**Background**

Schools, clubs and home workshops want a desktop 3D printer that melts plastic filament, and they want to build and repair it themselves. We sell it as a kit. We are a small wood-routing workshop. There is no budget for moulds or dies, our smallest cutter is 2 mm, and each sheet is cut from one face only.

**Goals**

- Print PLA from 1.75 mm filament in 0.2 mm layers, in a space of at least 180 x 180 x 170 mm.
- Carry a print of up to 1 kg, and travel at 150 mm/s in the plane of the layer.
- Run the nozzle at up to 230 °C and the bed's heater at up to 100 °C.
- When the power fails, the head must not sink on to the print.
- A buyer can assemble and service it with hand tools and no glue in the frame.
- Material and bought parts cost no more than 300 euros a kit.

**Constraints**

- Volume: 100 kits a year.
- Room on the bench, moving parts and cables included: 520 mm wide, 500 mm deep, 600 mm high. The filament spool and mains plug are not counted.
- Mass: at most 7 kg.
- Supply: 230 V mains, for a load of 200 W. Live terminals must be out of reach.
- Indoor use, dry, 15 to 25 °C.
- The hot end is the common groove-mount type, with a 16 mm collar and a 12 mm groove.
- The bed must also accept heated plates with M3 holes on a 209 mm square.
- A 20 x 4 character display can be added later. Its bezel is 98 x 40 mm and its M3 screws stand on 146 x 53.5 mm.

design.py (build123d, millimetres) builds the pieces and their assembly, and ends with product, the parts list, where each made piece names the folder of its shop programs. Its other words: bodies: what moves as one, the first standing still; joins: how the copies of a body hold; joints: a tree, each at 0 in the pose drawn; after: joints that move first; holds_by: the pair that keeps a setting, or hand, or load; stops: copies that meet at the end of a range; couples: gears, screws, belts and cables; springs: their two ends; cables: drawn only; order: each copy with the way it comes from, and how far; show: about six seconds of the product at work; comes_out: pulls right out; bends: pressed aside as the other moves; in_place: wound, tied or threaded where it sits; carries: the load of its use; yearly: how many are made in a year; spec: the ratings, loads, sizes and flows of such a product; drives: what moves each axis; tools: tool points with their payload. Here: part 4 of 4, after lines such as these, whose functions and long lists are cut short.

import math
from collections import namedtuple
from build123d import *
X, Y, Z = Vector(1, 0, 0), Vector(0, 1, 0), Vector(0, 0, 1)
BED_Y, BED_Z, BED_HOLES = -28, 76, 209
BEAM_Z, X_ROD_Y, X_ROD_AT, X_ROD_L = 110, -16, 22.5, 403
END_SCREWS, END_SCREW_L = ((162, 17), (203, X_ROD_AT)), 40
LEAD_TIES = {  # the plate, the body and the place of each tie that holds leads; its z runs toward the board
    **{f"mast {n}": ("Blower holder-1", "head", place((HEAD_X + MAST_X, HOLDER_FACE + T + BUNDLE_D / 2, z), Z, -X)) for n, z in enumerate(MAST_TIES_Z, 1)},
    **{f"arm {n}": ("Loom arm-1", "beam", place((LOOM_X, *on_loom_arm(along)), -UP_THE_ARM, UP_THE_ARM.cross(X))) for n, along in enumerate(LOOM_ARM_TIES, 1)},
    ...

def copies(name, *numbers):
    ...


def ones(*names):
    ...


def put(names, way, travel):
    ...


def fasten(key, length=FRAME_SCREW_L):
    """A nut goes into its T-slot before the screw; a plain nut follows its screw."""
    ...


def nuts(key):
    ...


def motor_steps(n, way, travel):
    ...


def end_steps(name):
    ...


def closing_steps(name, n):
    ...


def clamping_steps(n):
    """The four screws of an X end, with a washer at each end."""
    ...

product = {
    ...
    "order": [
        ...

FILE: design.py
        # beam
        {"group": "idler end", "steps": [
            *end_steps("Idler end"), put("X idler shim-2", -Y, 5), put(ones("X idler inner ring", "X idler outer ring"), -Y, 10), put("X idler shim-1", -Y, 5),
            *closing_steps("Idler end", 2), put("X idler spacer-1", -Y, 12), put("Idler end front-1", -Y, 10),
            *clamping_steps(2), put("X idler screw-1", -Y, END_SCREW_L + 1), put("X idler nut-1", Y, 6)]},
        {"group": "beam", "steps": [
            *end_steps("Motor end"), put("Loom arm-1", Y, 65), *fasten("loom arm"), put(ones("Home switch", "Switch lever"), Z, 10),
            put(nuts("X switch screw"), -Z, 10), put(copies("X switch screw", 1, 2), Z, 11),
            *closing_steps("Motor end", 1), put("Motor end front-1", -Y, 10), *clamping_steps(1),
            put("Z stop nut-1", -Z, 5), put("Z stop spring-1", -Y, 20), put("Z stop wheel-1", -Y, 20), put("Z stop nut-2", -Y, 20), put("Z stop-1", -Z, 25),
            *motor_steps(1, Y, 26), put("Pulley-1", -Y, 22), put("Pulley set screw-1", -X, 7),
            put(copies("X rod", 1, 2), X, 45), put("@head", X, X_ROD_L), put("@idler end", X, 55), {"put": ["X belt-1"], "in_place": "threaded"},
            put("X belt clamp-1", Y, 15), put(copies("X clamp screw", 1, 2), Y, 21), put(copies("Z lead screw", 1, 2), Z, 65)]},
        # The beam slides down the Z rods until its lead screws stand in the hoses; the brackets are pressed on the rods' ends.
        put("@beam", Z, 350), put(copies("Top bracket", 1, 2), Z, 15), *fasten("brackets"), put(copies("Z rod keeper", 1, 2), Z, 10), *fasten("Z keepers"),
        {"put": copies("Lead tie", *range(1, len(LEAD_TIES) + 1)), "in_place": "tied"}, put("Filament-1", Z, 100),
    ],
    "show": [
        {"move": {"Z": 21}, "seconds": 0.8},
        {"move": {"X": 46, "Y": 62}, "seconds": 0.6},
        {"move": {"X": 206, "E": 90}, "seconds": 1, "steady": True},
        {"move": {"Y": -98, "E": 180}, "seconds": 1, "steady": True},
        {"move": {"X": 46, "E": 270}, "seconds": 1, "steady": True},
        {"move": {"Y": 62, "E": 360}, "seconds": 1, "steady": True},
        {"move": {"Z": 150, "X": 126, "Y": -80, "E": 300}, "seconds": 1.5},
    ],
    "carries": [{"on": ["Bed glass-1"], "newtons": 10}],
    "spec": {"grams": 6000,
             "volts": 230, "watts": 200, "hot": {"Heater cartridge-1": 230, "Bed heater-1": 100},
             "mates": [*[[plate, "NEMA 17"] for plate in ones("Motor end back", "Y motor plate", "Z motor shelf", "Extruder body")], ["Bed carriage-1", f"holes {BED_HOLES}"]]},
}
